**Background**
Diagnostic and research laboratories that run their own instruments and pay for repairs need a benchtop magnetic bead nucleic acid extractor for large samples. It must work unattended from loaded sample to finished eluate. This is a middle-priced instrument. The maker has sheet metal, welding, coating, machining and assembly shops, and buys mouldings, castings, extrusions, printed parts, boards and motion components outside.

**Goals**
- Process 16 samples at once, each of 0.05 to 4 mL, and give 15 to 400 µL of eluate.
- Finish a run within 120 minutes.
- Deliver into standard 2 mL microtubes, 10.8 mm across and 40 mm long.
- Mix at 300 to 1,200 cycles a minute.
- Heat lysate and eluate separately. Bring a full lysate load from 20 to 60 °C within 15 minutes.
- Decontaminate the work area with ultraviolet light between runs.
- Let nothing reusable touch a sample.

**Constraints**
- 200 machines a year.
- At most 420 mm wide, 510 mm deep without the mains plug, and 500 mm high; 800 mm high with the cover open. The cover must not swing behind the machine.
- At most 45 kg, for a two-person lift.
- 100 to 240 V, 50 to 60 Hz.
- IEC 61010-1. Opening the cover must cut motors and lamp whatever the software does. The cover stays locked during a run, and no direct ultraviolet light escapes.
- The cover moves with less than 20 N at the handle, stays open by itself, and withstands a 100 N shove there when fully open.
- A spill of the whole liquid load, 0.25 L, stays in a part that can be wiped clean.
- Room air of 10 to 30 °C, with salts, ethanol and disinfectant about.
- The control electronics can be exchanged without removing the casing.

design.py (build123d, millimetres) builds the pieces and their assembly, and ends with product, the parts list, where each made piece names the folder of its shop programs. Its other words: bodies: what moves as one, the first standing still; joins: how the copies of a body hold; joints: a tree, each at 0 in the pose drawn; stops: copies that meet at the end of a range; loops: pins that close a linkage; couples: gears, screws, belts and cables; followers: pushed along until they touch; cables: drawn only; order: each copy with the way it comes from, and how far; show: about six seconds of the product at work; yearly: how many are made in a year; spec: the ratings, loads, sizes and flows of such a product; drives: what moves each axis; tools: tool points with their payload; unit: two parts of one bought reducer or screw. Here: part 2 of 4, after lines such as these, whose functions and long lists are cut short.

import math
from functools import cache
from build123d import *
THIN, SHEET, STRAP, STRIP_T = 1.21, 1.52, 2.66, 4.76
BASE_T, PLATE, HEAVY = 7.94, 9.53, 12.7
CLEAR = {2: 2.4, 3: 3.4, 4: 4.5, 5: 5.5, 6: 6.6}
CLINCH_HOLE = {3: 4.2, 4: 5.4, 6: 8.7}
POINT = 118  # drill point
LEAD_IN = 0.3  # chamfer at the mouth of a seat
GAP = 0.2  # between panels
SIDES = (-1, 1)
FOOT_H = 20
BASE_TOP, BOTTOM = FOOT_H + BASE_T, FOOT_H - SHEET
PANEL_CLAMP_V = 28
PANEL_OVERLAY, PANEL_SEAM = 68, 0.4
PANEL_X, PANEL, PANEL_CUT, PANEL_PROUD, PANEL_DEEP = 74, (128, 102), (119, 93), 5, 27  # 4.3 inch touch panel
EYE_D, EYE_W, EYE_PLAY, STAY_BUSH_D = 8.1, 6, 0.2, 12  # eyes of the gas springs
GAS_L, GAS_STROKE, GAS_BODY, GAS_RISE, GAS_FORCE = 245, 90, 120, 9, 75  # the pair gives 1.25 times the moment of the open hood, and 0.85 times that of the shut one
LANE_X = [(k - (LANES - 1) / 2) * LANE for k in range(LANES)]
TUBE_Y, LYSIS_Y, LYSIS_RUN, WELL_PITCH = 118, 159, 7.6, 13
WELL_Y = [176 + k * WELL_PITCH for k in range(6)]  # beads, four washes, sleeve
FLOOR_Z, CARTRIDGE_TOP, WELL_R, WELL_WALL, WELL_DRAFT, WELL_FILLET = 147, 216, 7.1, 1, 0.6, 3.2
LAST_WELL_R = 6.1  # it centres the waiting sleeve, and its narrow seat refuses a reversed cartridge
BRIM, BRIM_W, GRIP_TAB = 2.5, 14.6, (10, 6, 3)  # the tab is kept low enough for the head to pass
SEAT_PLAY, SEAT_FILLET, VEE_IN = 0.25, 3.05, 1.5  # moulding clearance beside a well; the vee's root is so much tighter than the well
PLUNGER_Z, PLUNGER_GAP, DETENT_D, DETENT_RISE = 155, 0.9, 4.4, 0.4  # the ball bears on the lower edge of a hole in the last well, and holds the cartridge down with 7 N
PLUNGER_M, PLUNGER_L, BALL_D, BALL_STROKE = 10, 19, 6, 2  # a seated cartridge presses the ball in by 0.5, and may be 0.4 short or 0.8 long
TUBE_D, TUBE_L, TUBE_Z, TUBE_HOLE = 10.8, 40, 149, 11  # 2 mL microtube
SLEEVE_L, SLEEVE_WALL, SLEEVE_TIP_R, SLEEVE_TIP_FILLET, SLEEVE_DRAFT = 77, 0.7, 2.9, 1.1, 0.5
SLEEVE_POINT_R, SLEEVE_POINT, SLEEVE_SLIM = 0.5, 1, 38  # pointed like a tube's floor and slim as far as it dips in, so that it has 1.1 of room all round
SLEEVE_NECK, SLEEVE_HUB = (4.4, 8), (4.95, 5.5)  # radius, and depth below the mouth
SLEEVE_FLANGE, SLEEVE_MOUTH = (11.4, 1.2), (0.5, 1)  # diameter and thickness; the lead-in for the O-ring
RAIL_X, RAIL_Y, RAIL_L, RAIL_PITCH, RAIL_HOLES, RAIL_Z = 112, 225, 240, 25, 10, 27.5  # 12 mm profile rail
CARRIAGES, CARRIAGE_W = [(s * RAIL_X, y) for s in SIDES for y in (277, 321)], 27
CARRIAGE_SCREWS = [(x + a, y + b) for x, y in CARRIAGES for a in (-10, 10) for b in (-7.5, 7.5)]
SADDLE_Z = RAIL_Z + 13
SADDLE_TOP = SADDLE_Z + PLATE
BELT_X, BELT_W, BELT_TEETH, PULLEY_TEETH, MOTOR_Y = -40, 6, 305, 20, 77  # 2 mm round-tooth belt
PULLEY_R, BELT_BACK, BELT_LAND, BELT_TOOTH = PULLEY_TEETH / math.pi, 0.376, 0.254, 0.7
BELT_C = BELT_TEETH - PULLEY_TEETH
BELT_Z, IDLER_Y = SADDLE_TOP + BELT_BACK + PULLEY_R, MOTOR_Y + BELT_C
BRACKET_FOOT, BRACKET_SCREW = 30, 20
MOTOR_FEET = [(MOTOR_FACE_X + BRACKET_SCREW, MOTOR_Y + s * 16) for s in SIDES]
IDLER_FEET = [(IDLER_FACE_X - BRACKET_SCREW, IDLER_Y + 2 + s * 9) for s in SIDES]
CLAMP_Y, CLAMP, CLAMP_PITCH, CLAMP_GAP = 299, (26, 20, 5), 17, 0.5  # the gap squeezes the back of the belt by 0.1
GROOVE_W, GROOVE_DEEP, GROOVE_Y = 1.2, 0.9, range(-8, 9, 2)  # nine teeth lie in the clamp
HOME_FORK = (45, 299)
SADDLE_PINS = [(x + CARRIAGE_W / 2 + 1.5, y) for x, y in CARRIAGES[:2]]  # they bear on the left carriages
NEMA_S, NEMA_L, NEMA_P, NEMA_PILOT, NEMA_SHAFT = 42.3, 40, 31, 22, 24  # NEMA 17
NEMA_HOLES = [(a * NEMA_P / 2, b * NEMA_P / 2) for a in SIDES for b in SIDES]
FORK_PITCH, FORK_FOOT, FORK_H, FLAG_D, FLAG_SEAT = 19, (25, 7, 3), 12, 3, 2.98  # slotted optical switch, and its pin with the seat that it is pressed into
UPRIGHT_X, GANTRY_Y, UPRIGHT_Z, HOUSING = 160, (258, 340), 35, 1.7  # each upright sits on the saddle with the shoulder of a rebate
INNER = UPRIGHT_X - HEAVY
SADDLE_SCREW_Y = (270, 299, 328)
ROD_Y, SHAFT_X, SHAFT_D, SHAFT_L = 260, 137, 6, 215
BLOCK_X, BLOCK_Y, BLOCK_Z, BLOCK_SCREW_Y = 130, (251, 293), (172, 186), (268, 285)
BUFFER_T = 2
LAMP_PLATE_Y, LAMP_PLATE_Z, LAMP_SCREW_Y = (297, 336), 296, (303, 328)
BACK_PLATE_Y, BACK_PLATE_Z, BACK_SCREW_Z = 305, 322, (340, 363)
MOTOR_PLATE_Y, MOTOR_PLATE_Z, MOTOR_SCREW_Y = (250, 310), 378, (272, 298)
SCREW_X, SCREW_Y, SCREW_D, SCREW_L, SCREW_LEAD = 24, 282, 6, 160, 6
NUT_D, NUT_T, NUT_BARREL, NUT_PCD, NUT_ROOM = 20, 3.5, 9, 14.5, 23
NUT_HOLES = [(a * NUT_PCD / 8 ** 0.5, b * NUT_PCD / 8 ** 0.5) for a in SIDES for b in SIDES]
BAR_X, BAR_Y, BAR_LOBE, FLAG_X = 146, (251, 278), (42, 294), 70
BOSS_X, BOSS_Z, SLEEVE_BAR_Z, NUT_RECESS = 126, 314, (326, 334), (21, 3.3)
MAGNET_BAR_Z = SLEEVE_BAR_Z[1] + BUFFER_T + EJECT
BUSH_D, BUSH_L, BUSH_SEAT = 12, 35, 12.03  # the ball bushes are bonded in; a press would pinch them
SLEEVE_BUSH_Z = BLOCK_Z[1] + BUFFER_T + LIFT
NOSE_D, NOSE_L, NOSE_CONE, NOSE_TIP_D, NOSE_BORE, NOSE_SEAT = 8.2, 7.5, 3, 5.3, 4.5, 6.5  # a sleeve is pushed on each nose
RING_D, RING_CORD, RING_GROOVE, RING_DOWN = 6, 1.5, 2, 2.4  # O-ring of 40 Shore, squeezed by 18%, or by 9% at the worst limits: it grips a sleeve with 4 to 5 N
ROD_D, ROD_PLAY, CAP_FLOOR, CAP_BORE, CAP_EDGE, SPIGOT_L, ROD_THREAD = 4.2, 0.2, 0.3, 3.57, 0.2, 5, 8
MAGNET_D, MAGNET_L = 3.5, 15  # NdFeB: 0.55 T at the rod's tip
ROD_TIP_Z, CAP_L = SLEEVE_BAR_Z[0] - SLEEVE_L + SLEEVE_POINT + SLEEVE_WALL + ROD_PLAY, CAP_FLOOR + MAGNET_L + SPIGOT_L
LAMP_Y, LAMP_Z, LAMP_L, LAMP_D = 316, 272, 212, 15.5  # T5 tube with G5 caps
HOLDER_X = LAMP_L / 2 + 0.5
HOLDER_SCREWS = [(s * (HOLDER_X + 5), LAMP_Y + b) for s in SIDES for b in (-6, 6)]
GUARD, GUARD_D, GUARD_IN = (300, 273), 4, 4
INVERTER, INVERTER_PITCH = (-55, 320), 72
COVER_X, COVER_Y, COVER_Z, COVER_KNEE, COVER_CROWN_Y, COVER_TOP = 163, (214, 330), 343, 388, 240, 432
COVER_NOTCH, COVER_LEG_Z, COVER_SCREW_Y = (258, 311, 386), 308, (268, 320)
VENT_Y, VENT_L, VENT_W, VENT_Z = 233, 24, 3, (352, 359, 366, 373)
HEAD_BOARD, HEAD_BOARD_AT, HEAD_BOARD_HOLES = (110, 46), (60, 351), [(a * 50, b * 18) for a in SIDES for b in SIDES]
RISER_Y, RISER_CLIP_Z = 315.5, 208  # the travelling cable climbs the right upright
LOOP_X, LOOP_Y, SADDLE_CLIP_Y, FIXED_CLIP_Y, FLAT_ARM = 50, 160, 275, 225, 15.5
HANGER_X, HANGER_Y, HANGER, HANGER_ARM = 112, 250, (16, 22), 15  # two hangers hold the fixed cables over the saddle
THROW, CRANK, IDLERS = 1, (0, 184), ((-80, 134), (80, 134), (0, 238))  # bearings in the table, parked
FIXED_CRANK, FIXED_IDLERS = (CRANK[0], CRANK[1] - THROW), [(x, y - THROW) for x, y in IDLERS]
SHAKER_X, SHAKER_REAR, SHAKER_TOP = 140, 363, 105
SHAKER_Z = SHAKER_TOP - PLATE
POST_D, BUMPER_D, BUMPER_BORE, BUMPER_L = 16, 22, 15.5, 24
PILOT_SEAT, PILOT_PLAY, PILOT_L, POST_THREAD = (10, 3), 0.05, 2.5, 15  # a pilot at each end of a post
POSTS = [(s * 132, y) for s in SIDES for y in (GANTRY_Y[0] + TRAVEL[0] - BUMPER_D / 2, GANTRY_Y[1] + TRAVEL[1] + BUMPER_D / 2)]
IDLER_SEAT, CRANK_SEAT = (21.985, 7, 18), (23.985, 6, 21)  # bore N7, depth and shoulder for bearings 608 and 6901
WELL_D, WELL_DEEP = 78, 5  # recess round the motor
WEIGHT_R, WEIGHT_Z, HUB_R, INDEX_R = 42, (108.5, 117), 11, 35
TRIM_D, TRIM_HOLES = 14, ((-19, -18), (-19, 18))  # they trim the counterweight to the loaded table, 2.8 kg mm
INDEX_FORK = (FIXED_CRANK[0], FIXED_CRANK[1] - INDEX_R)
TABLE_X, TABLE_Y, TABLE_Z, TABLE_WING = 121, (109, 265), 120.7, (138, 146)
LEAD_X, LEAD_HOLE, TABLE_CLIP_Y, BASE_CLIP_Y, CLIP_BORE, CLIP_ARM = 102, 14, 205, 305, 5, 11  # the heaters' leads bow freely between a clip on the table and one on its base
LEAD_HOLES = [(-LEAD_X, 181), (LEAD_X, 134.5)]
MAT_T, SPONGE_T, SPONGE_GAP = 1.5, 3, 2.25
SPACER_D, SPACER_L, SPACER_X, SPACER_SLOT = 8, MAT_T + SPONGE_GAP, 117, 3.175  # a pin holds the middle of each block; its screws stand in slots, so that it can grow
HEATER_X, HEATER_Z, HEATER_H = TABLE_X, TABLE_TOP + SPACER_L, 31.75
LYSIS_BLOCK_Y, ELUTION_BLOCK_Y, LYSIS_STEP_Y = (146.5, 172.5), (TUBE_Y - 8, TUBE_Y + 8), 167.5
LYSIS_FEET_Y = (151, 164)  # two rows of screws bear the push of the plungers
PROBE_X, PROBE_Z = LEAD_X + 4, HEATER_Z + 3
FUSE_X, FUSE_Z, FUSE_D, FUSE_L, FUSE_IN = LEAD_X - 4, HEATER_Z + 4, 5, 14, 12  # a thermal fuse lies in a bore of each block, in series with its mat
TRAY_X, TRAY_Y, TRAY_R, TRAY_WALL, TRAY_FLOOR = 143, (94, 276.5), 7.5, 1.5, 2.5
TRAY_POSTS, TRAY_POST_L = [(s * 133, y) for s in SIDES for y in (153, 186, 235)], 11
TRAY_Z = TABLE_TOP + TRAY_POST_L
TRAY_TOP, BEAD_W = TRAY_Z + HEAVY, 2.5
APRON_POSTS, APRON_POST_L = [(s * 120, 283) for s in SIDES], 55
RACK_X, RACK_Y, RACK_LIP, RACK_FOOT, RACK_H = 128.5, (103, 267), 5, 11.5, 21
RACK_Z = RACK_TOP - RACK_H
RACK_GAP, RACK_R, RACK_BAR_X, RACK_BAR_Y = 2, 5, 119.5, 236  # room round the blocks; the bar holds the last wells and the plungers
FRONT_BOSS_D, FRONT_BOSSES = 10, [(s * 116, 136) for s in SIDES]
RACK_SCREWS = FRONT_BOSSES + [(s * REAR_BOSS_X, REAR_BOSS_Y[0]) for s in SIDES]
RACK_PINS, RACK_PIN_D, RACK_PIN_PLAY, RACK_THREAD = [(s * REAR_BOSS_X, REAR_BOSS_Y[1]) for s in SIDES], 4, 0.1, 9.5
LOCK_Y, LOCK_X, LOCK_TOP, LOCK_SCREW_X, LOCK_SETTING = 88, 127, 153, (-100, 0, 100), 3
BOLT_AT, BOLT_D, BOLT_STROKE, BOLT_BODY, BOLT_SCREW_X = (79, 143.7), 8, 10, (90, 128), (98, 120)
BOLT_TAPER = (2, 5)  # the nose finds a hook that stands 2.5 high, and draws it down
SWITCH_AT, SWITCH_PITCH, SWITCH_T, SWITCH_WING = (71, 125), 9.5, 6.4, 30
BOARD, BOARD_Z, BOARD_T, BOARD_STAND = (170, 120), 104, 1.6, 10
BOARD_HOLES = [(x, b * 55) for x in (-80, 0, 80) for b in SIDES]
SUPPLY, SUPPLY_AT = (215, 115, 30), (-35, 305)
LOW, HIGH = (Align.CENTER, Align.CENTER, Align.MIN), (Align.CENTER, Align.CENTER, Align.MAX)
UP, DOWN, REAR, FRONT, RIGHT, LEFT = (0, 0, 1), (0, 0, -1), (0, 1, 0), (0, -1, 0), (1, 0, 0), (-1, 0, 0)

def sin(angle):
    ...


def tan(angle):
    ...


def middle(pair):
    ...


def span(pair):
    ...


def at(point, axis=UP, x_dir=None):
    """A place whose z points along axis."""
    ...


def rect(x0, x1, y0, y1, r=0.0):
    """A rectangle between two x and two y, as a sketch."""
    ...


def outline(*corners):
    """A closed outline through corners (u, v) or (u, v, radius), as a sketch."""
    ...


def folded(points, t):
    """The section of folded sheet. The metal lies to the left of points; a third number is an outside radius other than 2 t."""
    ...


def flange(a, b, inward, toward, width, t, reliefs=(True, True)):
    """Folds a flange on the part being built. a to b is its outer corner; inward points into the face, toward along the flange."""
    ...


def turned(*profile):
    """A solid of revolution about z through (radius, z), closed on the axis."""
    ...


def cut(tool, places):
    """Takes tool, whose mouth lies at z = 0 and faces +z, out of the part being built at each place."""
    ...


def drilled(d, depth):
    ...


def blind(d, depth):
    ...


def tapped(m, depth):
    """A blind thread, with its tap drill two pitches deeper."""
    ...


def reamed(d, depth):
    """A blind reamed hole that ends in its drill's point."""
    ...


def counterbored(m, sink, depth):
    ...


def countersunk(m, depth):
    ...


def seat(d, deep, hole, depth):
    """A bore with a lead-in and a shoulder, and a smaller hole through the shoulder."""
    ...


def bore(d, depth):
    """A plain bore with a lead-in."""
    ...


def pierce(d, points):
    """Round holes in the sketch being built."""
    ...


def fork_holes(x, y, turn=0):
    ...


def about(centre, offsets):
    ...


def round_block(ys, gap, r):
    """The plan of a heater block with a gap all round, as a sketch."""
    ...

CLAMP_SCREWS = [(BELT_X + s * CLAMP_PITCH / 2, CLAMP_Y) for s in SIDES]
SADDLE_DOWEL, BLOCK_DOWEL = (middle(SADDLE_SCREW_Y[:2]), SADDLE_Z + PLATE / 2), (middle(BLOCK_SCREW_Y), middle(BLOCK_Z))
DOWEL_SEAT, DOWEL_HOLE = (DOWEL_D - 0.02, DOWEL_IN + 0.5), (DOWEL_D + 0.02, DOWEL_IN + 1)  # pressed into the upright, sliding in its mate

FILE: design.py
def make_saddle():
    x = INNER + HOUSING
    with BuildPart() as part:
        with BuildSketch():
            add(rect(-x, x, *GANTRY_Y))
            pierce(3, CLAMP_SCREWS)
            pierce(4, [(LOOP_X - FLAT_ARM, SADDLE_CLIP_Y)])
        extrude(amount=PLATE)
        cut(counterbored(3, 4.5, PLATE), [(u, v, PLATE) for u, v in CARRIAGE_SCREWS])
        cut(drilled(FLAG_SEAT, PLATE), [(u, v, PLATE) for u, v in (HOME_FORK, *SADDLE_PINS)])
        cut(tapped(5, 11), [at((s * x, y, PLATE / 2), (s, 0, 0)) for s in SIDES for y in SADDLE_SCREW_Y])
        cut(reamed(*DOWEL_HOLE), [at((s * x, SADDLE_DOWEL[0], PLATE / 2), (s, 0, 0)) for s in SIDES])
    return part.part


def make_motor_bracket():
    z = BELT_Z - BASE_TOP
    with BuildPart() as part:
        with BuildSketch(Plane.YZ):
            add(outline((-24, 4 * STRAP), (24, 4 * STRAP), (24, z + 23, 4), (-24, z + 23, 4)))
            pierce(NEMA_PILOT + 0.3, [(0, z)])
            pierce(CLEAR[3], about((0, z), NEMA_HOLES))
        extrude(amount=STRAP)
        flange((0, -24, 0), (0, 24, 0), UP, RIGHT, BRACKET_FOOT, STRAP, (False, False))
        cut(drilled(CLEAR[4], STRAP), [(BRACKET_SCREW, y - MOTOR_Y, STRAP) for _, y in MOTOR_FEET])
    return part.part


def make_idler_bracket():
    z = BELT_Z - BASE_TOP
    with BuildPart() as part:
        with BuildSketch(Plane.YZ):
            add(outline((-16, 4 * STRAP), (20, 4 * STRAP), (9, z + 9, 6), (-9, z + 9, 6)))
            pierce(4.1, [(0, z)])
        extrude(amount=-STRAP)
        flange((0, -16, 0), (0, 20, 0), UP, LEFT, BRACKET_FOOT, STRAP, (False, False))
        with BuildSketch():  # slots for tightening the belt
            with Locations(*[(-BRACKET_SCREW, y - IDLER_Y) for _, y in IDLER_FEET]):
                SlotCenterToCenter(5, CLEAR[4], rotation=90)
        extrude(amount=STRAP, mode=Mode.SUBTRACT)
    return part.part


def make_belt_clamp():
    with BuildPart() as part:
        Box(*CLAMP, align=LOW)
        Box(BELT_W + 0.6, CLAMP[1], CLAMP_GAP, align=LOW, mode=Mode.SUBTRACT)
        with BuildSketch():  # grooves for the belt's teeth
            with Locations(*[(0, y) for y in GROOVE_Y]):
                SlotCenterToCenter(BELT_W + 0.6, GROOVE_W)
        extrude(amount=CLAMP_GAP + GROOVE_DEEP, mode=Mode.SUBTRACT)
        cut(drilled(CLEAR[3], CLAMP[2]), [(s * CLAMP_PITCH / 2, 0, CLAMP[2]) for s in SIDES])
    return part.part


# ---------------------------------------------------------------- Gantry

UPRIGHT_TOP = COVER_TOP - THIN
UPRIGHT_SCREWS = [(y, middle(BLOCK_Z)) for y in BLOCK_SCREW_Y] + [(y, LAMP_PLATE_Z) for y in LAMP_SCREW_Y] + [(BACK_PLATE_Y, z) for z in BACK_SCREW_Z]
RISER_CLIP = (RISER_Y + FLAT_ARM, RISER_CLIP_Z)
SHAFTS = [(s * SHAFT_X, ROD_Y) for s in SIDES]
FLAG_Z = (middle(SLEEVE_BAR_Z), MAGNET_BAR_Z + HEAVY / 2)
LIFT_FORKS = [(s * FLAG_X, z) for s, z in zip(SIDES, FLAG_Z)]
BACK_PLATE_THREADS = [p for fork in LIFT_FORKS for p in fork_holes(*fork)] + about(HEAD_BOARD_AT, HEAD_BOARD_HOLES)
LEAD_WAYS = [(-FLAG_X, 362), (128, 360)]  # for the forks' leads


def upright(clip):
    """The right upright; x = 0 is its inner face."""
    with BuildPart() as part:
        with BuildSketch(Plane.YZ):
            add(rect(*GANTRY_Y, UPRIGHT_Z, UPRIGHT_TOP))
            pierce(CLEAR[4], UPRIGHT_SCREWS + clip)
            pierce(CLEAR[5], [(y, SADDLE_Z + PLATE / 2) for y in SADDLE_SCREW_Y])
        extrude(amount=HEAVY)
        extrude(Plane.YZ * rect(*GANTRY_Y, UPRIGHT_Z, SADDLE_TOP), amount=HOUSING, mode=Mode.SUBTRACT)
        cut(countersunk(4, HEAVY), [at((HEAVY, y, MOTOR_PLATE_Z + PLATE / 2), RIGHT) for y in MOTOR_SCREW_Y])
        cut(blind(GUARD_D + 0.1, GUARD_IN + 0.2), [at((0, *GUARD), LEFT)])
        cut(reamed(*DOWEL_SEAT), [at((HOUSING, *SADDLE_DOWEL), LEFT), at((0, *BLOCK_DOWEL), LEFT)])
        cut(tapped(4, 9), [(HEAVY / 2, y, UPRIGHT_TOP) for y in COVER_SCREW_Y])
    return part.part


def make_right_upright():
    return upright([RISER_CLIP])


def make_left_upright():
    with BuildPart() as part:
        add(upright([]))
        mirror(about=Plane.YZ, mode=Mode.REPLACE)
    return part.part


def make_shaft_block():
    """The shaft stands on z; the block is turned over for the left side."""
    h, x = span(BLOCK_Z), INNER - SHAFT_X
    with BuildPart() as part:
        extrude(outline((BLOCK_X - SHAFT_X, BLOCK_Y[0] - ROD_Y, 3), (x, BLOCK_Y[0] - ROD_Y), (x, BLOCK_Y[1] - ROD_Y), (BLOCK_X - SHAFT_X, BLOCK_Y[1] - ROD_Y, 3)), amount=h / 2, both=True)
        cut(drilled(SHAFT_D + 0.02, h), [(0, 0, h / 2)])
        cut(tapped(4, 9), [at((x, y - ROD_Y, 0), RIGHT) for y in BLOCK_SCREW_Y])
        cut(reamed(*DOWEL_HOLE), [at((x, BLOCK_DOWEL[0] - ROD_Y, 0), RIGHT)])
        cut(drilled(3, ROD_Y - BLOCK_Y[0]), [at((0, BLOCK_Y[0] - ROD_Y, 0), FRONT)])
    return part.part


def make_lamp_plate():
    with BuildPart() as part:
        with BuildSketch():
            add(rect(-INNER, INNER, *LAMP_PLATE_Y))
            pierce(CLEAR[3], HOLDER_SCREWS)
            pierce(8, [(s * (HOLDER_X + 20), LAMP_Y) for s in SIDES])  # lamp leads
            pierce(3, [(INVERTER[0] + s * INVERTER_PITCH / 2, INVERTER[1]) for s in SIDES])
        extrude(amount=PLATE)
        cut(tapped(4, 9), [at((s * INNER, y, PLATE / 2), (s, 0, 0)) for s in SIDES for y in LAMP_SCREW_Y])
    return part.part


def make_back_plate():
    with BuildPart() as part:
        with BuildSketch(Plane.XZ):
            add(rect(-INNER, INNER, BACK_PLATE_Z, MOTOR_PLATE_Z))
            pierce(3, BACK_PLATE_THREADS)
            pierce(8, LEAD_WAYS)
        extrude(amount=PLATE / 2, both=True)
        cut(tapped(4, 9), [at((s * INNER, 0, z), (s, 0, 0)) for s in SIDES for z in BACK_SCREW_Z])
    return part.part


def make_motor_plate():
    with BuildPart() as part:
        extrude(rect(-INNER, INNER, *MOTOR_PLATE_Y), amount=PLATE)
        cut(bore(SHAFT_D + 0.02, PLATE), [at((x, y, 0), DOWN) for x, y in SHAFTS])
        cut(drilled(NEMA_PILOT + 0.1, PLATE), [(s * SCREW_X, SCREW_Y, PLATE) for s in SIDES])  # NEMA 17
        cut(counterbored(3, 3.5, PLATE), [at((x, y, 0), DOWN) for s in SIDES for x, y in about((s * SCREW_X, SCREW_Y), NEMA_HOLES)])
        cut(tapped(4, 9), [at((s * INNER, y, PLATE / 2), (s, 0, 0)) for s in SIDES for y in MOTOR_SCREW_Y])
        cut(drilled(3, ROD_Y - MOTOR_PLATE_Y[0]), [at((x, MOTOR_PLATE_Y[0], PLATE / 2), FRONT) for x, _ in SHAFTS])
    return part.part


def bar_plan(side):
    """The plan of a bar: its nut sits on one side of the middle, and the other bar's nut passes on the other."""
    (y0, y1), (x, y2) = BAR_Y, BAR_LOBE
    with BuildSketch() as plan:
        add(outline((-BAR_X, y0, 4), (BAR_X, y0, 4), (BAR_X, y1, 4), (x, y1, 6), (x, y2, 4), (-x, y2, 4), (-x, y1, 6), (-BAR_X, y1, 4)))
        with Locations((-side * SCREW_X, SCREW_Y + 10)):
            SlotCenterToCenter(20, NUT_ROOM, rotation=90, mode=Mode.SUBTRACT)
        pierce(NUT_BARREL + 0.2, [(side * SCREW_X, SCREW_Y)])
        pierce(CLEAR[3], about((side * SCREW_X, SCREW_Y), NUT_HOLES))
    return plan.sketch


def make_sleeve_bar():
    low, top = SLEEVE_BAR_Z[0] - BOSS_Z, SLEEVE_BAR_Z[1] - BOSS_Z
    with BuildPart() as part:
        extrude(bar_plan(-1), amount=top)
        extrude(rect(-BOSS_X, BOSS_X, BAR_Y[0], BAR_LOBE[1]), amount=low, mode=Mode.SUBTRACT)
        cut(drilled(*NUT_RECESS), [at((-SCREW_X, SCREW_Y, low), DOWN)])  # room for the heads of the nut's screws
        cut(seat(BUSH_SEAT, SLEEVE_BUSH_Z + BUSH_L - BOSS_Z, SHAFT_D + 1, top), [at((x, y, 0), DOWN) for x, y in SHAFTS])
        cut(bore(NOSE_SEAT, top - low), [at((x, ROD_Y, low), DOWN) for x in LANE_X])
        cut(reamed(FLAG_SEAT, 6), [at((-FLAG_X, BAR_Y[1], FLAG_Z[0] - BOSS_Z), REAR)])
    return part.part


NOSE_SHANK_D, NOSE_SHANK_L = NOSE_SEAT + 0.02, span(SLEEVE_BAR_Z) - 0.5


def make_sleeve_nose():
    """Pressed into the sleeve bar as far as its shoulder at z = 0. The rod runs through it, and its O-ring grips the sleeve."""
    r, shank = NOSE_D / 2, NOSE_SHANK_D / 2
    with BuildPart() as part:
        add(turned((NOSE_TIP_D / 2, -NOSE_L), (r, NOSE_CONE - NOSE_L), (r, 0), (shank, 0), (shank, NOSE_SHANK_L - 0.5), (shank - 0.15, NOSE_SHANK_L)))
        revolve(Plane.XZ * rect(RING_D / 2, r, -RING_DOWN - RING_GROOVE / 2, -RING_DOWN + RING_GROOVE / 2), Axis.Z, mode=Mode.SUBTRACT)
        cut(bore(NOSE_BORE, NOSE_SHANK_L + NOSE_L), [(0, 0, NOSE_SHANK_L)])
    return part.part


def make_magnet_bar():
    with BuildPart() as part:
        extrude(bar_plan(1), amount=HEAVY)
        cut(bore(BUSH_SEAT, HEAVY), [(x, y, HEAVY) for x, y in SHAFTS])
        cut(drilled(3, HEAVY), [(x, ROD_Y, HEAVY) for x in LANE_X])
        cut(reamed(FLAG_SEAT, 6), [at((FLAG_X, BAR_Y[1], HEAVY / 2), REAR)])
    return part.part


STEM_L = MAGNET_BAR_Z - ROD_TIP_Z - CAP_L
STEM_PROFILE = ((MAGNET_D / 2 - 0.2, -SPIGOT_L), (MAGNET_D / 2, 0.2 - SPIGOT_L), (MAGNET_D / 2, 0), (ROD_D / 2, 0), (ROD_D / 2, STEM_L), (1.15, STEM_L), (1.15, STEM_L + 1.3),
                (1.5, STEM_L + 1.3), (1.5, STEM_L + ROD_THREAD - 0.4), (1.1, STEM_L + ROD_THREAD))


def make_rod_stem():
    """A spigot for the cap below, an M3 thread with its relief above. It is magnetic and leads off the upper pole, so that the beads gather at the tip."""
    return turned(*STEM_PROFILE)


def make_rod_cap():
    """The closed tip that holds the magnet against its thin, flat floor."""
    with BuildPart() as part:
        add(turned((ROD_D / 2 - CAP_EDGE, 0), (ROD_D / 2, CAP_EDGE), (ROD_D / 2, CAP_L)))
        cut(drilled(CAP_BORE, CAP_L - CAP_FLOOR), [(0, 0, CAP_L)])
    return part.part


def make_guard_bar():
    with BuildPart() as part:
        Cylinder(GUARD_D / 2, 2 * (INNER + GUARD_IN))
    return part.part


def make_buffer():
    with BuildPart() as part:
        with BuildSketch():
            Circle(7.5)
            Circle(SHAFT_D / 2 + 0.5, mode=Mode.SUBTRACT)
        extrude(amount=BUFFER_T)
    return part.part


def make_head_cover():
    (y0, y1), (n0, n1, nz), r = COVER_Y, COVER_NOTCH, 2 * THIN
    with BuildPart() as part:
        extrude(Plane.YZ * folded([(y1, COVER_TOP), (COVER_CROWN_Y, COVER_TOP), (y0, COVER_KNEE), (y0, COVER_Z)], THIN), amount=COVER_X - THIN - GAP, both=True)
        root, fold_y = COVER_TOP - 3 * THIN, COVER_CROWN_Y + 5
        crown = COVER_CROWN_Y - (COVER_CROWN_Y - y0) * (COVER_TOP - root) / (COVER_TOP - COVER_KNEE)
        with BuildSketch(Plane.YZ.offset(COVER_X - THIN), Plane.YZ.offset(-COVER_X)):
            add(outline((y0, COVER_Z, 1), (n0, COVER_Z, 1), (n0, nz, 2), (n1, nz, 2), (n1, COVER_LEG_Z, 2), (y1, COVER_LEG_Z, 2), (y1, root), (crown, root), (y0, COVER_KNEE, r)))
            with Locations(*[(VENT_Y, z) for z in VENT_Z]):
                SlotOverall(VENT_L, VENT_W, mode=Mode.SUBTRACT)
        extrude(amount=THIN)
        for s in SIDES:
            flange((s * COVER_X, fold_y, COVER_TOP), (s * COVER_X, y1, COVER_TOP), (-s, 0, 0), DOWN, 4 * THIN, THIN, (True, False))
        cut(drilled(CLEAR[4], THIN), [(s * (INNER + HEAVY / 2), y, COVER_TOP) for s in SIDES for y in COVER_SCREW_Y])
    return part.part


# ---------------------------------------------------------------- Shaker

POST_L = SHAKER_Z - BASE_TOP
IDLER_RISE, JOURNAL_L, COLLAR_D, IDLER_D = TABLE_Z - SHAKER_TOP, 6.8, 11.5, 14
# The table is set on by hand. An idler's lower journal is pressed; its upper one has play, which takes up the errors of throw, and is clamped after a few turns
JOURNALS = ((8.005, LEAD_IN), (7.9, 1))  # diameter and lead-in
# The crank bearing slides on and is bonded at the height that the idlers give it, so the motor's shaft bears no thrust
CRANK_JOURNAL_D, CRANK_COLLAR_D, CRANK_FLOAT, CRANK_LEAD_IN = 11.97, 15, 0.3, 0.8
CRANK_BORE = 5.02  # it runs through: whatever the length of the motor's shaft, the eccentric is set on a gauge over the base and locked by its set screw
CABLE_SCREWS = [(LOOP_X + FLAT_ARM, FIXED_CLIP_Y), *[(s * (HANGER_X + HANGER_ARM), HANGER_Y) for s in SIDES], *[(s * (LEAD_X - CLIP_ARM), BASE_CLIP_Y) for s in SIDES]]
TABLE_CLIP_SCREWS = [(s * (LEAD_X + CLIP_ARM), TABLE_CLIP_Y) for s in SIDES]
BLOCK_PINS = [(0, middle(ys)) for ys in (ELUTION_BLOCK_Y, LYSIS_BLOCK_Y)]
SPACERS = [(s * SPACER_X, y) for y in (TUBE_Y, *LYSIS_FEET_Y) for s in SIDES]
BLOCK_PIN_IN, INDEX_SCREWS = 4, fork_holes(*INDEX_FORK, 90)
POST_END = ((PILOT_SEAT[0] / 2 - 0.5, PILOT_L), ((PILOT_SEAT[0] - PILOT_PLAY) / 2, PILOT_L - 0.5), ((PILOT_SEAT[0] - PILOT_PLAY) / 2, 0), (POST_D / 2 - 0.5, 0), (POST_D / 2, -0.5))


def make_post():
    with BuildPart() as part:
        add(turned(*[(r, -z) for r, z in POST_END], *[(r, POST_L + z) for r, z in POST_END[::-1]]))
        cut(tapped(6, POST_THREAD), [at((0, 0, -PILOT_L), DOWN), (0, 0, POST_L + PILOT_L)])
    return part.part


def make_bumper():
    with BuildPart() as part:
        with BuildSketch():
            Circle(BUMPER_D / 2)
            Circle(BUMPER_BORE / 2, mode=Mode.SUBTRACT)
        extrude(amount=BUMPER_L)
    return part.part


def make_shaker_base():
    with BuildPart() as part:
        with BuildSketch():
            add(rect(-SHAKER_X, SHAKER_X, LOCK_Y + STRAP, SHAKER_REAR, 3))
            with Locations((IDLER_FEET[0][0], SHAKER_REAR)):  # way for the key that tightens the belt
                SlotCenterToCenter(2 * (SHAKER_REAR - IDLER_FEET[0][1]), 10, rotation=90, mode=Mode.SUBTRACT)
            pierce(CLEAR[6], POSTS)
            pierce(CLEAR[4], APRON_POSTS)
            pierce(4, CABLE_SCREWS)
            pierce(NEMA_PILOT + 0.1, [FIXED_CRANK])  # NEMA 17
            pierce(CLEAR[3], about(FIXED_CRANK, NEMA_HOLES))
            pierce(3, INDEX_SCREWS)
            with Locations(INDEX_FORK):
                RectangleRounded(12, 14, 2.5, mode=Mode.SUBTRACT)
        extrude(amount=PLATE)
        cut(drilled(WELL_D, WELL_DEEP), [(*FIXED_CRANK, PLATE)])
        cut(seat(*IDLER_SEAT, PLATE), [(x, y, PLATE) for x, y in FIXED_IDLERS])
        cut(bore(*PILOT_SEAT), [at((x, y, 0), DOWN) for x, y in POSTS])
        cut(tapped(4, 9), [at((x, LOCK_Y + STRAP, PLATE / 2), FRONT) for x in LOCK_SCREW_X])
    return part.part


def make_drive_eccentric():
    """Hub and counterweight about the motor shaft; collar and journal one throw to +x."""
    h, collar = span(WEIGHT_Z), TABLE_Z - CRANK_FLOAT - WEIGHT_Z[0]
    with BuildPart() as part:
        with BuildSketch() as plan:
            Circle(WEIGHT_R)
            add(rect(0, WEIGHT_R, -WEIGHT_R, WEIGHT_R), mode=Mode.SUBTRACT)
            add(rect(-1, HUB_R, -HUB_R, HUB_R))
            fillet(plan.vertices().filter_by(lambda v: abs(v.Y) < WEIGHT_R - 1), 5)
            fillet(plan.vertices().filter_by(lambda v: abs(v.Y) > WEIGHT_R - 1), 2)
            pierce(TRIM_D, TRIM_HOLES)
        extrude(amount=h)
        r = CRANK_JOURNAL_D / 2
        with Locations((THROW, 0, 0)):
            add(turned((CRANK_COLLAR_D / 2, h), (CRANK_COLLAR_D / 2, collar), (r, collar), (r, collar + 7 - CRANK_LEAD_IN), (r - CRANK_LEAD_IN, collar + 7)))
        cut(bore(CRANK_BORE, collar + 7), [at((0, 0, 0), DOWN)])
        cut(drilled(FLAG_SEAT, h), [(-INDEX_R, 0, h)])
        cut(drilled(4, HUB_R), [at((HUB_R, 0, h / 2), RIGHT)])
    return part.part


IDLER_ENDS = [((d / 2 - lead, JOURNAL_L), (d / 2, JOURNAL_L - lead), (d / 2, 0), (COLLAR_D / 2, 0), (COLLAR_D / 2, -2)) for d, lead in JOURNALS]


def make_idler_eccentric():
    with BuildPart() as part:
        ends = [at((0, 0, 0), DOWN), Pos(THROW, 0, IDLER_RISE)]
        with Locations((0, 0, 2)):
            Cylinder(IDLER_D / 2, IDLER_RISE - 4, align=LOW)
        for end, profile in zip(ends, IDLER_ENDS):
            add(end * turned(*profile))
        cut(tapped(4, 8.5), [end * Pos(0, 0, JOURNAL_L) for end in ends])
    return part.part


def make_shaker_table():
    with BuildPart() as part:
        with BuildSketch():
            add(rect(-TABLE_X, TABLE_X, *TABLE_Y, 4))
            add(rect(-TABLE_WING[0], TABLE_WING[0], TABLE_WING[1], TABLE_Y[1], 4))  # the wings carry the spill tray
            for s in SIDES:
                add(rect(s * 26, s * 90, 178, 248, 8), mode=Mode.SUBTRACT)
            with Locations(*SPACERS):
                SlotCenterToCenter(1, SPACER_SLOT, mode=Mode.SUBTRACT)
            pierce(FLAG_SEAT, BLOCK_PINS)
            pierce(RACK_PIN_D - 0.02, RACK_PINS)
            pierce(LEAD_HOLE, LEAD_HOLES)
            pierce(4, TABLE_CLIP_SCREWS + TRAY_POSTS)
        extrude(amount=PLATE)
        cut(seat(*IDLER_SEAT, PLATE), [at((x, y, 0), DOWN) for x, y in IDLERS])
        cut(seat(*CRANK_SEAT, PLATE), [at((*CRANK, 0), DOWN)])
    return part.part


def well_radius(z, r=WELL_R):
    """The outside radius of a cartridge's well at height z."""
    return r - (CARTRIDGE_TOP - z) * tan(WELL_DRAFT)


def vee_core():
    """The corners round which the wall of a lysis seat runs: a vee in front, and play at the sides and behind."""
    x, root, rear = VEE_IN + SEAT_PLAY, -LYSIS_RUN / 2 - VEE_IN / sin(45), LYSIS_RUN / 2 + VEE_IN + PLUNGER_GAP
    return [(0, root), (x, root + x), (x, rear), (-x, rear), (-x, root + x)]


def lysis_seat():
    """The room for a lysis well, with its draft and its round floor; z = 0 is the cartridge's top."""
    with BuildSketch() as plan:
        add(outline(*vee_core()))
        offset(amount=WELL_R - VEE_IN)
    return drafted(plan.sketch, CARTRIDGE_H, SEAT_FILLET)


def heater_block(ys, screws, side):
    with BuildPart() as part:
        extrude(rect(-HEATER_X, HEATER_X, *ys), amount=HEATER_H)
        cut(tapped(3, 8), [at((x, y, 0), DOWN) for x, y in screws])
        cut(reamed(FLAG_D + 0.02, BLOCK_PIN_IN + 0.5), [at((0, middle(ys), 0), DOWN)])
        cut(tapped(3, 7), [at((side * PROBE_X, ys[1], PROBE_Z - HEATER_Z), REAR)])
        cut(blind(FUSE_D + 0.1, FUSE_IN), [at((side * FUSE_X, ys[1], FUSE_Z - HEATER_Z), REAR)])
    return part.part


LYSIS_STEP_H = TRAY_Z + TRAY_FLOOR - HEATER_Z


def make_lysis_block():
    """Its step lies flush with the floor of the spill tray, and passes under the second wells."""
    with BuildPart() as part:
        add(heater_block(LYSIS_BLOCK_Y, SPACERS[2:], -1))
        extrude(Plane.XY.offset(LYSIS_STEP_H) * rect(-HEATER_X, HEATER_X, LYSIS_STEP_Y, LYSIS_BLOCK_Y[1]), amount=HEATER_H, mode=Mode.SUBTRACT)
        cut(lysis_seat(), [(x, LYSIS_Y, CARTRIDGE_TOP - HEATER_Z) for x in LANE_X])
    return part.part

def make_elution_block():
    """A tube stands 17 deep in it, and can lean by 0.4 at its mouth."""
    with BuildPart() as part:
        add(heater_block(ELUTION_BLOCK_Y, SPACERS[:2], 1))
        cut(blind(TUBE_HOLE, HEATER_Z + HEATER_H - TUBE_Z - TUBE_HOLE / 2 / tan(POINT / 2)), [(x, TUBE_Y, HEATER_H) for x in LANE_X])
    return part.part


def under_block(ys, thickness):
    """A mat or its pad: it hangs from z = 0 between the spacers, with a hole for the block's pin."""
    with BuildPart() as part:
        with BuildSketch():
            add(rect(7 - SPACER_X, SPACER_X - 7, ys[0] + 0.5, ys[1] - 0.5, 1))
            pierce(5, [(0, middle(ys))])
        extrude(amount=-thickness)
    return part.part


def make_lysis_pad():
    return under_block(LYSIS_BLOCK_Y, SPONGE_T)


def make_elution_pad():
    return under_block(ELUTION_BLOCK_Y, SPONGE_T)


def make_heater_spacer():
    with BuildPart() as part:
        Cylinder(SPACER_D / 2, SPACER_L, align=LOW)
        Hole(CLEAR[3] / 2)
    return part.part


LAST_SEAT_RUN = 12
LAST_SEAT_Y = WELL_Y[-1] + PLUNGER_GAP - SEAT_PLAY - LAST_SEAT_RUN / 2
PLUNGER_Y = WELL_Y[-1] + well_radius(PLUNGER_Z, LAST_WELL_R) + PLUNGER_GAP


RACK_WAYS = (ELUTION_BLOCK_Y, (LYSIS_BLOCK_Y[0], RACK_BAR_Y - RACK_GAP))


def make_rack():
    """A frame round the heater blocks. The last well of each cartridge stands 19 deep in a seat of its rear bar."""
    with BuildPart() as part:
        with BuildSketch(Plane.XY.offset(RACK_H)):
            add(rect(-RACK_X, RACK_X, *RACK_Y, 4))
            for ys in RACK_WAYS:
                add(round_block(ys, RACK_GAP, RACK_R), mode=Mode.SUBTRACT)
        extrude(amount=-RACK_LIP)
        with BuildSketch(Plane.XY.offset(RACK_H)):  # feet
            add(rect(-RACK_X, RACK_X, RACK_BAR_Y, RACK_Y[1], 4))
            with Locations(*FRONT_BOSSES):
                Circle(FRONT_BOSS_D / 2)
        extrude(amount=-RACK_FOOT)
        extrude(rect(-RACK_BAR_X, RACK_BAR_X, RACK_BAR_Y, RACK_Y[1]), amount=RACK_H)
        cut(well(LAST_WELL_R + SEAT_PLAY, CARTRIDGE_H, LAST_SEAT_RUN, SEAT_FILLET), [(x, LAST_SEAT_Y, CARTRIDGE_TOP - RACK_Z) for x in LANE_X])
        cut(drilled(PLUNGER_M, RACK_Y[1] - WELL_Y[-1]), [at((x, RACK_Y[1], PLUNGER_Z - RACK_Z), REAR) for x in LANE_X])
        cut(bore(RACK_PIN_D + RACK_PIN_PLAY, RACK_FOOT), [at((x, y, RACK_H - RACK_FOOT), DOWN) for x, y in RACK_PINS])
        cut(drilled(CLEAR[3], RACK_FOOT), [(x, y, RACK_H) for x, y in RACK_SCREWS])
    return part.part


# ---------------------------------------------------------------- Consumables

CARTRIDGE_H = CARTRIDGE_TOP - FLOOR_Z + WELL_WALL


def drafted(plan, depth, corner):
    """A drafted body with a round floor that hangs from z = 0."""
    with BuildPart() as part:
        extrude(plan, amount=-depth, taper=WELL_DRAFT)
        fillet(part.edges().group_by(Axis.Z)[0], corner)
    return part.part


def well(r, depth, run, corner):
    """A well; run is the straight part of its plan."""
    with BuildSketch() as plan:
        SlotCenterToCenter(run, 2 * r, rotation=90) if run else Circle(r)
    return drafted(plan.sketch, depth, corner)


def cartridge_wells(wall):
    """The outsides of a cartridge's wells, or with wall their insides."""
    plans = [(LYSIS_Y, WELL_R, LYSIS_RUN), *[(y, WELL_R, 0) for y in WELL_Y[:-1]], (WELL_Y[-1], LAST_WELL_R, 0)]
    return [Pos(0, y) * well(r - wall, CARTRIDGE_H - wall, run, WELL_FILLET - wall) for y, r, run in plans]


def cartridge_body():
    """The cartridge before its wells are hollowed; z = 0 is its top. It stands on its first and its last well."""
    y0, y1 = LYSIS_Y - LYSIS_RUN / 2 - WELL_R - BRIM, WELL_Y[-1] + WELL_R + BRIM
    length, width, depth = WELL_Y[-1] - LYSIS_Y, 4.4, CARTRIDGE_H - WELL_FILLET
    with BuildPart() as part:
        extrude(rect(-BRIM_W / 2, BRIM_W / 2, y0, y1, 2), amount=-WELL_WALL)
        with BuildSketch(Plane((0, y0 + 0.6, 0))):
            Rectangle(GRIP_TAB[0], 1.2)
        extrude(amount=GRIP_TAB[1], taper=2)
        fillet(part.edges().group_by(Axis.Z)[-1].filter_by(Axis.Y), GRIP_TAB[2])
        add(cartridge_wells(0))
        for z in (0, -depth):  # web between the wells
            with BuildSketch(Plane((0, LYSIS_Y + length / 2, z))):
                Rectangle(width + 2 * z * tan(WELL_DRAFT), length + 2 * z * tan(WELL_DRAFT))
        loft()
    return part.part


DETENT = at((0, WELL_Y[-1] + LAST_WELL_R, PLUNGER_Z + DETENT_RISE - CARTRIDGE_TOP), REAR)


def make_cartridge():
    with BuildPart() as part:
        add(cartridge_body())
        add(cartridge_wells(WELL_WALL), mode=Mode.SUBTRACT)
        cut(drilled(DETENT_D, LAST_WELL_R), [DETENT])
    return part.part


def sleeve_cone(wall):
    """The outside of a sleeve, or with wall its inside, whose mouth leads in the O-ring; z = 0 is its tip."""
    lean, tip, hub = tan(SLEEVE_DRAFT), SLEEVE_TIP_R - wall, SLEEVE_HUB[0] - wall
    flat = SLEEVE_POINT_R - wall * tan(45 - POINT / 4)
    point = [(flat, wall), (tip, wall + (tip - flat) / tan(POINT / 2), SLEEVE_TIP_FILLET - wall)]
    mouth = [(hub - SLEEVE_MOUTH[1] * lean, SLEEVE_L - SLEEVE_MOUTH[1]), (hub + SLEEVE_MOUTH[0], SLEEVE_L)] if wall else [(hub, SLEEVE_L)]
    return turned(*point, (tip + SLEEVE_SLIM * lean, SLEEVE_SLIM), (SLEEVE_NECK[0] - wall, SLEEVE_L - SLEEVE_NECK[1]), (hub - SLEEVE_HUB[1] * lean, SLEEVE_L - SLEEVE_HUB[1]), *mouth)


def sleeve_body():
    with BuildPart() as part:
        add(sleeve_cone(0))
        with Locations((0, 0, SLEEVE_L)):
            Cylinder(SLEEVE_FLANGE[0] / 2, SLEEVE_FLANGE[1], align=HIGH)
    return part.part


def make_sleeve():
    with BuildPart() as part:
        add(sleeve_body())
        add(sleeve_cone(SLEEVE_WALL), mode=Mode.SUBTRACT)
    return part.part


# ---------------------------------------------------------------- Boards


def bare_board(size, holes):
    with BuildPart() as part:
        with BuildSketch():
            Rectangle(*size)
            pierce(3.2, holes)
        extrude(amount=BOARD_T)
    return part.part


def make_controller():
    return bare_board(BOARD, BOARD_HOLES)


def make_head_board():
    return bare_board(HEAD_BOARD, HEAD_BOARD_HOLES)


# ---------------------------------------------------------------- Bought parts

SOCKET_HEAD = {2: (3.8, 1.5), 3: (5.5, 2.5), 4: (7, 3), 5: (8.5, 4), 6: (10, 5)}  # ISO 4762: head, key
BUTTON_HEAD = {4: (7.6, 2.2, 2.5), 5: (9.5, 2.75, 3)}  # ISO 7380: head, height, key
NUT = {4: (7, 3.2)}  # ISO 4032 and ISO 10511: across flats, height of the hexagon
CLINCH_BODY = {3: (6.3, 1.5), 4: (7.9, 2), 6: (11, 4)}


def hexagon(flats):
    with BuildSketch() as shape:
        RegularPolygon(flats / 2, 6, major_radius=False)
    return shape.sketch


def keyed(profile, key, deep):
    """A turned screw with a hexagon socket in its top."""
    with BuildPart() as part:
        add(turned(*profile))
        extrude(Plane.XY.offset(profile[-1][1]) * hexagon(key), amount=-deep, mode=Mode.SUBTRACT)
    return part.part


def shank(m, length):
    return (0.38 * m, -length), (m / 2, 0.12 * m - length)


@cache
def socket_screw(m, length):
    d, key = SOCKET_HEAD[m]
    return keyed((*shank(m, length), (m / 2, 0), (d / 2, 0), (d / 2, 0.9 * m), (0.45 * d, m)), key, 0.55 * m)


@cache
def button_screw(m, length):
    d, h, key = BUTTON_HEAD[m]
    return keyed((*shank(m, length), (m / 2, 0), (d / 2, 0), (d / 2, 0.15 * h), (0.41 * d, 0.62 * h), (0.24 * d, h)), key, 0.6 * h)


@cache
def sunk_screw(m, length):
    return keyed((*shank(m, length), (m / 2, -0.62 * m), (1.12 * m, 0)), {3: 2, 4: 2.5}[m], 0.4 * m)


@cache
def set_screw(m, length):
    return keyed((*shank(m, length), (m / 2, 0)), m / 2, 0.4 * length)


def shoulder_screw(d, length, m, neck, thread, head, key):
    """ISO 7379; the shoulder seats at z = 0."""
    return keyed((*shank(m, thread), (m / 2, -neck), (0.38 * m, -neck), (0.38 * m, 0), (d / 2, 0), (d / 2, length), (head / 2, length), (head / 2, length + 0.45 * head)), key, 2.2)


@cache
def ring(inside, outside, height):
    with BuildPart() as part:
        Cylinder(outside / 2, height, align=LOW)
        Hole(inside / 2)
    return part.part


@cache
def hex_spacer(m, flats, length, deep=None):
    """A nut, or with deep a standoff that is tapped so far from each end."""
    with BuildPart() as part:
        extrude(hexagon(flats), amount=length)
        cut(drilled(m, deep or length), [(0, 0, length), at((0, 0, 0), DOWN)])
    return part.part


def make_lock_nut():
    """ISO 10511 M4, with its nylon ring."""
    with BuildPart() as part:
        add(hex_spacer(4, *NUT[4]))
        add(turned((3.3, NUT[4][1]), (3.3, 4.5), (2.8, 5)))
        Hole(2)
    return part.part


def stud_spacer(m, flats, length, deep, stud):
    """A standoff with a stud below and a thread above."""
    with BuildPart() as part:
        extrude(hexagon(flats), amount=length)
        Cylinder(m / 2, stud, align=HIGH)
        cut(drilled(m, deep), [(0, 0, length)])
    return part.part


def make_thumb_screw():
    """DIN 653 M3 x 20; its rim is knurled."""
    return turned(*shank(3, 20), (1.5, 0), (5.7, 0), (6, 0.3), (6, 2.2), (5.7, 2.5))


@cache
def clinch_nut(m):
    with BuildPart() as part:
        Cylinder(CLINCH_BODY[m][0] / 2, CLINCH_BODY[m][1], align=LOW)
        Cylinder(CLINCH_HOLE[m] / 2, 0.9, align=HIGH)
        Hole(m / 2)
    return part.part


def dowel(d, length):
    return turned((0.4 * d, 0), (d / 2, 0.1 * d), (d / 2, length - 0.1 * d), (0.4 * d, length))


def make_weld_stud():
    return turned((2.75, 0), (2.75, 1), (2, 1), (2, 9.6), (1.6, 10))


def make_earth_stud():
    return turned((2, 0), (2, 15.5), (1.55, 16))


def make_foot():
    with BuildPart() as part:
        add(turned((19, 0), (16, -FOOT_H, 2)))
        cut(turned((6.5, 0), (6.5, 5.6 - FOOT_H), (3.2, 5.6 - FOOT_H), (3.2, -FOOT_H)), [at((0, 0, -FOOT_H), DOWN)])
    return part.part


def rail_section(play):
    w, n, h = 6 + play, 5 + play, 8
    half = [(w, -play), (w, 0.45 * h), (n, 0.58 * h), (n, 0.68 * h), (w, 0.8 * h), (w, h + play)]
    return Plane.XZ * outline(*half, *[(-u, v) for u, v in half[::-1]])


def make_rail():
    with BuildPart() as part:
        extrude(rail_section(0), amount=RAIL_L / 2, both=True)
        with Locations((0, 0, 8)):
            with GridLocations(1, RAIL_PITCH, 1, RAIL_HOLES):
                CounterBoreHole(1.75, 3, 4.5)
    return part.part


def make_carriage():
    with BuildPart() as part:
        with Locations((0, 0, 3)):
            Box(CARRIAGE_W, 21.7, 10, align=LOW)
            Box(26.2, 34.7, 9.5, align=LOW)  # end caps with seals
        extrude(rail_section(0.15), amount=20, both=True, mode=Mode.SUBTRACT)
        cut(drilled(3, 3.5), [(a * 10, b * 7.5, 13) for a in SIDES for b in SIDES])
    return part.part


@cache
def motor_case(shaft):
    """A NEMA 17 stepper behind its flange at z = 0; its plug faces -y."""
    with BuildPart() as part:
        for z, length, corner in ((0, 8, 3.5), (-8, NEMA_L - 17, 5.5), (9 - NEMA_L, 9, 3.5)):  # front cap, stator, rear cap
            with BuildSketch(Plane.XY.offset(z)) as plan:
                Rectangle(NEMA_S, NEMA_S)
                chamfer(plan.vertices(), corner)
            extrude(amount=-length)
        Cylinder(NEMA_PILOT / 2, 2, align=LOW)
        with Locations((0, -NEMA_S / 2 - 2.5, 5 - NEMA_L)):
            Box(16, 5, 7)
        cut(drilled(shaft + 0.2, 36), [(0, 0, 2)])
        cut(drilled(3, 4.5), [(x, y, 0) for x, y in NEMA_HOLES])
    return part.part


def make_motor_shaft():
    with BuildPart() as part:
        add(turned((2.5, -33.8), (2.5, NEMA_SHAFT - 0.4), (2.1, NEMA_SHAFT)))
        extrude(Plane.XY.offset(NEMA_SHAFT) * rect(2, 3, -3, 3), amount=-15, mode=Mode.SUBTRACT)
    return part.part


def make_lead_screw():
    return turned((SCREW_D / 2, -33.8), (SCREW_D / 2, SCREW_L - 0.6), (SCREW_D / 2 - 0.6, SCREW_L))


def make_lead_nut():
    """The flange seats at z = 0."""
    with BuildPart() as part:
        add(turned((NUT_BARREL / 2, -1.5), (NUT_BARREL / 2, 0), (NUT_D / 2, 0), (NUT_D / 2, NUT_T), (NUT_BARREL / 2, NUT_T), (NUT_BARREL / 2, 13.5)))
        Hole(SCREW_D / 2 + 0.05)
        cut(drilled(3, NUT_T), [(x, y, NUT_T) for x, y in NUT_HOLES])
    return part.part


def toothed_rim(z, width):
    """The teeth of a 20-tooth pulley, on the part being built."""
    r = PULLEY_R - BELT_LAND
    with BuildSketch() as rim:
        Circle(r)
        with PolarLocations(r, PULLEY_TEETH):
            Rectangle(1.5, 1.3, mode=Mode.SUBTRACT)
    extrude(Plane.XY.offset(z) * rim.sketch, amount=width)


def make_pulley():
    with BuildPart() as part:
        Cylinder(8, 8, align=LOW)
        toothed_rim(8, 7)
        with Locations((0, 0, 15)):
            Cylinder(8, 1, align=LOW)
        Hole(2.5)
        cut(drilled(3, 6), [at((8, 0, 3.5), RIGHT)])
    return part.part


def make_idler_pulley():
    with BuildPart() as part:
        with Locations((0, 0, 0.45), (0, 0, 8.45)):
            Cylinder(9, 0.9)
        toothed_rim(0.9, 7.1)
        Hole(2.52)
    return part.part


def make_belt():
    """Round the motor pulley at the origin and the idler at x = BELT_C."""

    def point(s, r):
        half = BELT_C + math.pi * PULLEY_R
        way, s = (1, s % (2 * half)) if s % (2 * half) < half else (-1, s % (2 * half) - half)
        a = max(s - BELT_C, 0) / PULLEY_R
        return BELT_C / 2 + way * (min(s, BELT_C) - BELT_C / 2 + r * math.sin(a)), way * r * math.cos(a)

    land, tip = PULLEY_R - BELT_LAND + 0.03, PULLEY_R - BELT_LAND - BELT_TOOTH
    teeth = [point(2 * k + u, r) for k in range(BELT_TEETH) for u, r in ((-0.6, land), (0, tip), (0.6, land))]
    with BuildSketch() as back:
        with Locations((BELT_C / 2, 0)):
            SlotCenterToCenter(BELT_C, 2 * (PULLEY_R + BELT_BACK))
    with BuildPart() as part:
        extrude(Face(back.wire(), [Wire.make_polygon([(u, v, 0) for u, v in teeth])]), amount=BELT_W, dir=UP, clean=False)
    return part.part


def make_fork():
    with BuildPart() as part:
        Box(*FORK_FOOT, align=LOW)
        with Locations(*[(s * 4.4, 0, 0) for s in SIDES]):
            Box(3.8, FORK_FOOT[1] - 1, FORK_H, align=LOW)
        cut(drilled(3.2, FORK_FOOT[2]), [(x, y, FORK_FOOT[2]) for x, y in fork_holes(0, 0)])
    return part.part


def gas_eye(way):
    with BuildPart() as part:
        with BuildSketch(Plane.XY.offset(GAS_RISE)):
            Circle(7)
            add(rect(0, way * 16, -4, 4))
            pierce(EYE_D, [(0, 0)])
        extrude(amount=EYE_W / 2 - 0.1, both=True)
    return part.part


def make_gas_tube():
    """The eye lies over the origin and the tube runs along x."""
    with BuildPart() as part:
        with Locations(at((16, 0, GAS_RISE), RIGHT)):
            add(turned((7.5, 0, 2), (7.5, GAS_BODY, 1.5)))
        cut(drilled(6.2, GAS_BODY - 6), [at((16 + GAS_BODY, 0, GAS_RISE), RIGHT)])
        add(gas_eye(1))
    return part.part


def make_gas_rod():
    """The eye lies over the origin and the rod runs along -x."""
    with BuildPart() as part:
        with Locations(at((-16, 0, GAS_RISE), LEFT)):
            Cylinder(3, GAS_L - GAS_STROKE - 40, align=LOW)
        add(gas_eye(-1))
    return part.part


def make_hinge_bush():
    with BuildPart() as part:
        add(turned((4.7, -4), (5.015, -3.7), (5.015, 0), (7, 0), (7, 2)))
        Hole(3.02)
    return part.part


CLAMP_SEATS = [at((s * (PANEL_CUT[0] - 1) / 2, v * PANEL_CLAMP_V, 0), UP, (s, 0, 0)) for s in SIDES for v in SIDES]


def make_touch_panel():
    with BuildPart() as part:
        with BuildSketch():
            RectangleRounded(*PANEL, 3)
        extrude(amount=PANEL_PROUD)
        chamfer(part.edges().group_by(Axis.Z)[-1], 1)
        with BuildSketch():
            RectangleRounded(PANEL_CUT[0] - 1, PANEL_CUT[1] - 1, 2)
        extrude(amount=-PANEL_DEEP)
        extrude(Plane.XY.offset(PANEL_PROUD) * rect(-50, 50, -28, 31), amount=-1.5, mode=Mode.SUBTRACT)
        for place in CLAMP_SEATS:  # slots that the clamps hook into
            extrude(place * Plane.XZ.location * outline((0, -7.5), (-3.1, -7.5), (-3.1, -15), (-1.5, -15), (-1.5, -13), (0, -13)), amount=3.1, both=True, mode=Mode.SUBTRACT)
        for s in SIDES:  # seams of the overlay, above and below the screen
            extrude(Plane.XY.offset(PANEL_PROUD) * rect(-PANEL[0] / 2, PANEL[0] / 2, s * PANEL_OVERLAY / 2, s * (PANEL_OVERLAY / 2 + PANEL_SEAM)), amount=-PANEL_SEAM, mode=Mode.SUBTRACT)
    return part.part


def make_panel_glass():
    with BuildPart() as part:
        extrude(Plane.XY.offset(PANEL_PROUD - 1.5) * rect(-50, 50, -28, 31), amount=0.7)
    return part.part


def make_panel_clamp():
    """Hooks into the panel's side at x = 0; its screw bears on the back of the front shell."""
    with BuildPart() as part:
        extrude(Plane.XY.offset(-10) * rect(0, 9, -6, 6), amount=-7)
        extrude(Plane.XZ * outline((0, -10), (-3, -10), (-3, -15), (-1.5, -15), (-1.5, -13), (0, -13)), amount=3, both=True)
        cut(drilled(3, 7), [(5, 0, -10)])
    return part.part


def make_tube():
    r, cone = TUBE_D / 2, TUBE_D / 2 / tan(POINT / 2)
    with BuildPart() as part:
        add(turned((0, 0), (r, cone), (r, TUBE_L - 3), (6.5, TUBE_L - 3), (6.5, TUBE_L - 1.5)))
        extrude(Plane.XY.offset(TUBE_L - 2.5) * rect(-2, 2, -15, -5), amount=0.6)  # strap of the open cap
        with Locations((0, -20, TUBE_L - 3)):
            add(turned((6.4, 0), (6.4, 1.2), (4.5, 1.2), (4.5, 4.5)))
            cut(drilled(7, 3.3), [(0, 0, 4.5)])
        add(turned((0, 1), (r - 0.9, cone + 0.5), (r - 0.9, TUBE_L)), mode=Mode.SUBTRACT)
    return part.part


def make_lamp():
    with BuildPart() as part:
        Cylinder(LAMP_D / 2, LAMP_L - 20)
    return part.part


def make_lamp_cap():
    """A G5 cap."""
    with BuildPart() as part:
        Cylinder(LAMP_D / 2, 10, align=HIGH)
        with Locations((-2.4, 0, 0), (2.4, 0, 0)):
            Cylinder(1.15, 7, align=LOW)
    return part.part


def make_lamp_holder():
    """The tube's axis is x; its pins slide up the slot and turn a quarter."""
    top = LAMP_PLATE_Z - PLATE / 2 - LAMP_Z
    with BuildPart() as part:
        extrude(Plane.YZ * outline((-9.5, top), (-9.5, -9, 6), (9.5, -9, 6), (9.5, top)), amount=10)
        cut(drilled(7.2, 7), [at((0, 0, 0), LEFT)])
        extrude(Plane.YZ * rect(-1.3, 1.3, -10, 0), amount=7, mode=Mode.SUBTRACT)
        cut(drilled(3, 8), [(5, s * 6, top) for s in SIDES])
    return part.part


def make_inverter():
    with BuildPart() as part:
        extrude(rect(-INVERTER_PITCH / 2 - 5, INVERTER_PITCH / 2 + 5, -13, 13, 3), amount=2)
        extrude(rect(-30, 30, -13, 13, 1), amount=17)
        cut(drilled(CLEAR[3], 2), [(s * INVERTER_PITCH / 2, 0, 2) for s in SIDES])
    return part.part


def make_o_ring():
    with BuildPart() as part:
        Torus((RING_D + RING_CORD) / 2, RING_CORD / 2)
    return part.part


def make_plunger_body():
    """The nose lies at z = 0; its rolled-in lip keeps the ball."""
    r, lip = PLUNGER_M / 2, math.sqrt(BALL_STROKE * (BALL_D - BALL_STROKE))
    with BuildPart() as part:
        add(turned((r - 0.9, -PLUNGER_L), (r, 0.9 - PLUNGER_L), (r, -0.9), (r - 0.9, 0)))
        cut(turned((lip, 0), (lip, -0.3), (BALL_D / 2 + 0.05, -0.3), (BALL_D / 2 + 0.05, 4 - PLUNGER_L)), [(0, 0, 0)])
        with Locations((0, 0, -PLUNGER_L)):
            Box(PLUNGER_M, 1.6, 2, align=LOW, mode=Mode.SUBTRACT)
    return part.part


def make_plunger_ball():
    with BuildPart() as part:
        Sphere(BALL_D / 2)
    return part.part


def make_probe():
    with BuildPart() as part:
        extrude(hexagon(6), amount=5)
        Cylinder(1.5, 6, align=HIGH)
    return part.part


def make_thermal_fuse():
    """An insulated capsule; both leads leave its outer end."""
    return turned((FUSE_D / 2, -FUSE_IN, 1), (FUSE_D / 2, FUSE_L - FUSE_IN))


def bead(ys):
    """Sealant between a heater block and its window in the spill tray, tooled flush with the floor."""
    with BuildPart() as part:
        with BuildSketch():
            add(round_block(ys, BEAD_W, BEAD_W))
            add(round_block(ys, 0, 0), mode=Mode.SUBTRACT)
        extrude(amount=TRAY_FLOOR)
    return part.part


def make_bolt_case():
    """The bolt's axis is x, and the case ends at x = 0."""
    length, back = span(BOLT_BODY), LOCK_Y - BOLT_AT[0]
    with BuildPart() as part:
        extrude(Plane.YZ * rect(-back, back, -back, back, 1.5), amount=-length)
        with Locations(at((0, 0, 0), LEFT)):
            add(turned((BOLT_D / 2 + 0.1, 0), (BOLT_D / 2 + 0.1, 8), (5.1, 8), (5.1, 11 + BOLT_STROKE), (BOLT_D / 2 + 0.1, 11 + BOLT_STROKE), (BOLT_D / 2 + 0.1, length - 3)), mode=Mode.SUBTRACT)
        cut(drilled(3, 3.7), [at((x - BOLT_BODY[1], s * back, 0), (0, s, 0)) for x in BOLT_SCREW_X for s in SIDES])
    return part.part


def make_bolt():
    r, collar = BOLT_D / 2, -8 - BOLT_STROKE
    return turned((r, -34), (r, collar - 3), (5, collar - 3), (5, collar), (r, collar), (r, 1.5 - BOLT_TAPER[1]), (r - BOLT_TAPER[0], 1.5))


def make_switch_case():
    with BuildPart() as part:
        extrude(rect(-9.9, 9.9, -2.9, 7.3, 0.4), amount=SWITCH_T)
        with Locations(*[(x, -6, SWITCH_T / 2) for x in (-8, 0.8, 8)]):
            Box(0.5, 6.4, 3.2)
        with Locations((-8.6, 7.6, SWITCH_T / 2)):
            Cylinder(0.65, 3.8, mode=Mode.SUBTRACT)
        cut(drilled(2.35, SWITCH_T), [(s * SWITCH_PITCH / 2, 0, SWITCH_T) for s in SIDES])
    return part.part


def make_switch_lever():
    with BuildPart() as part:
        with Locations(Location((-8.6, 7.6, SWITCH_T / 2), (0, 0, 12.5))):
            Cylinder(0.6, 3.6)
            with Locations((8, 0, 0)):
                Box(16, 0.3, 3.6)
    return part.part


SUPPLY_TERMINALS = [(SUPPLY[0] / 2 - 8.5, -50 + 9.5 * k) for k in range(9)]  # L, N, earth, three minus, three plus
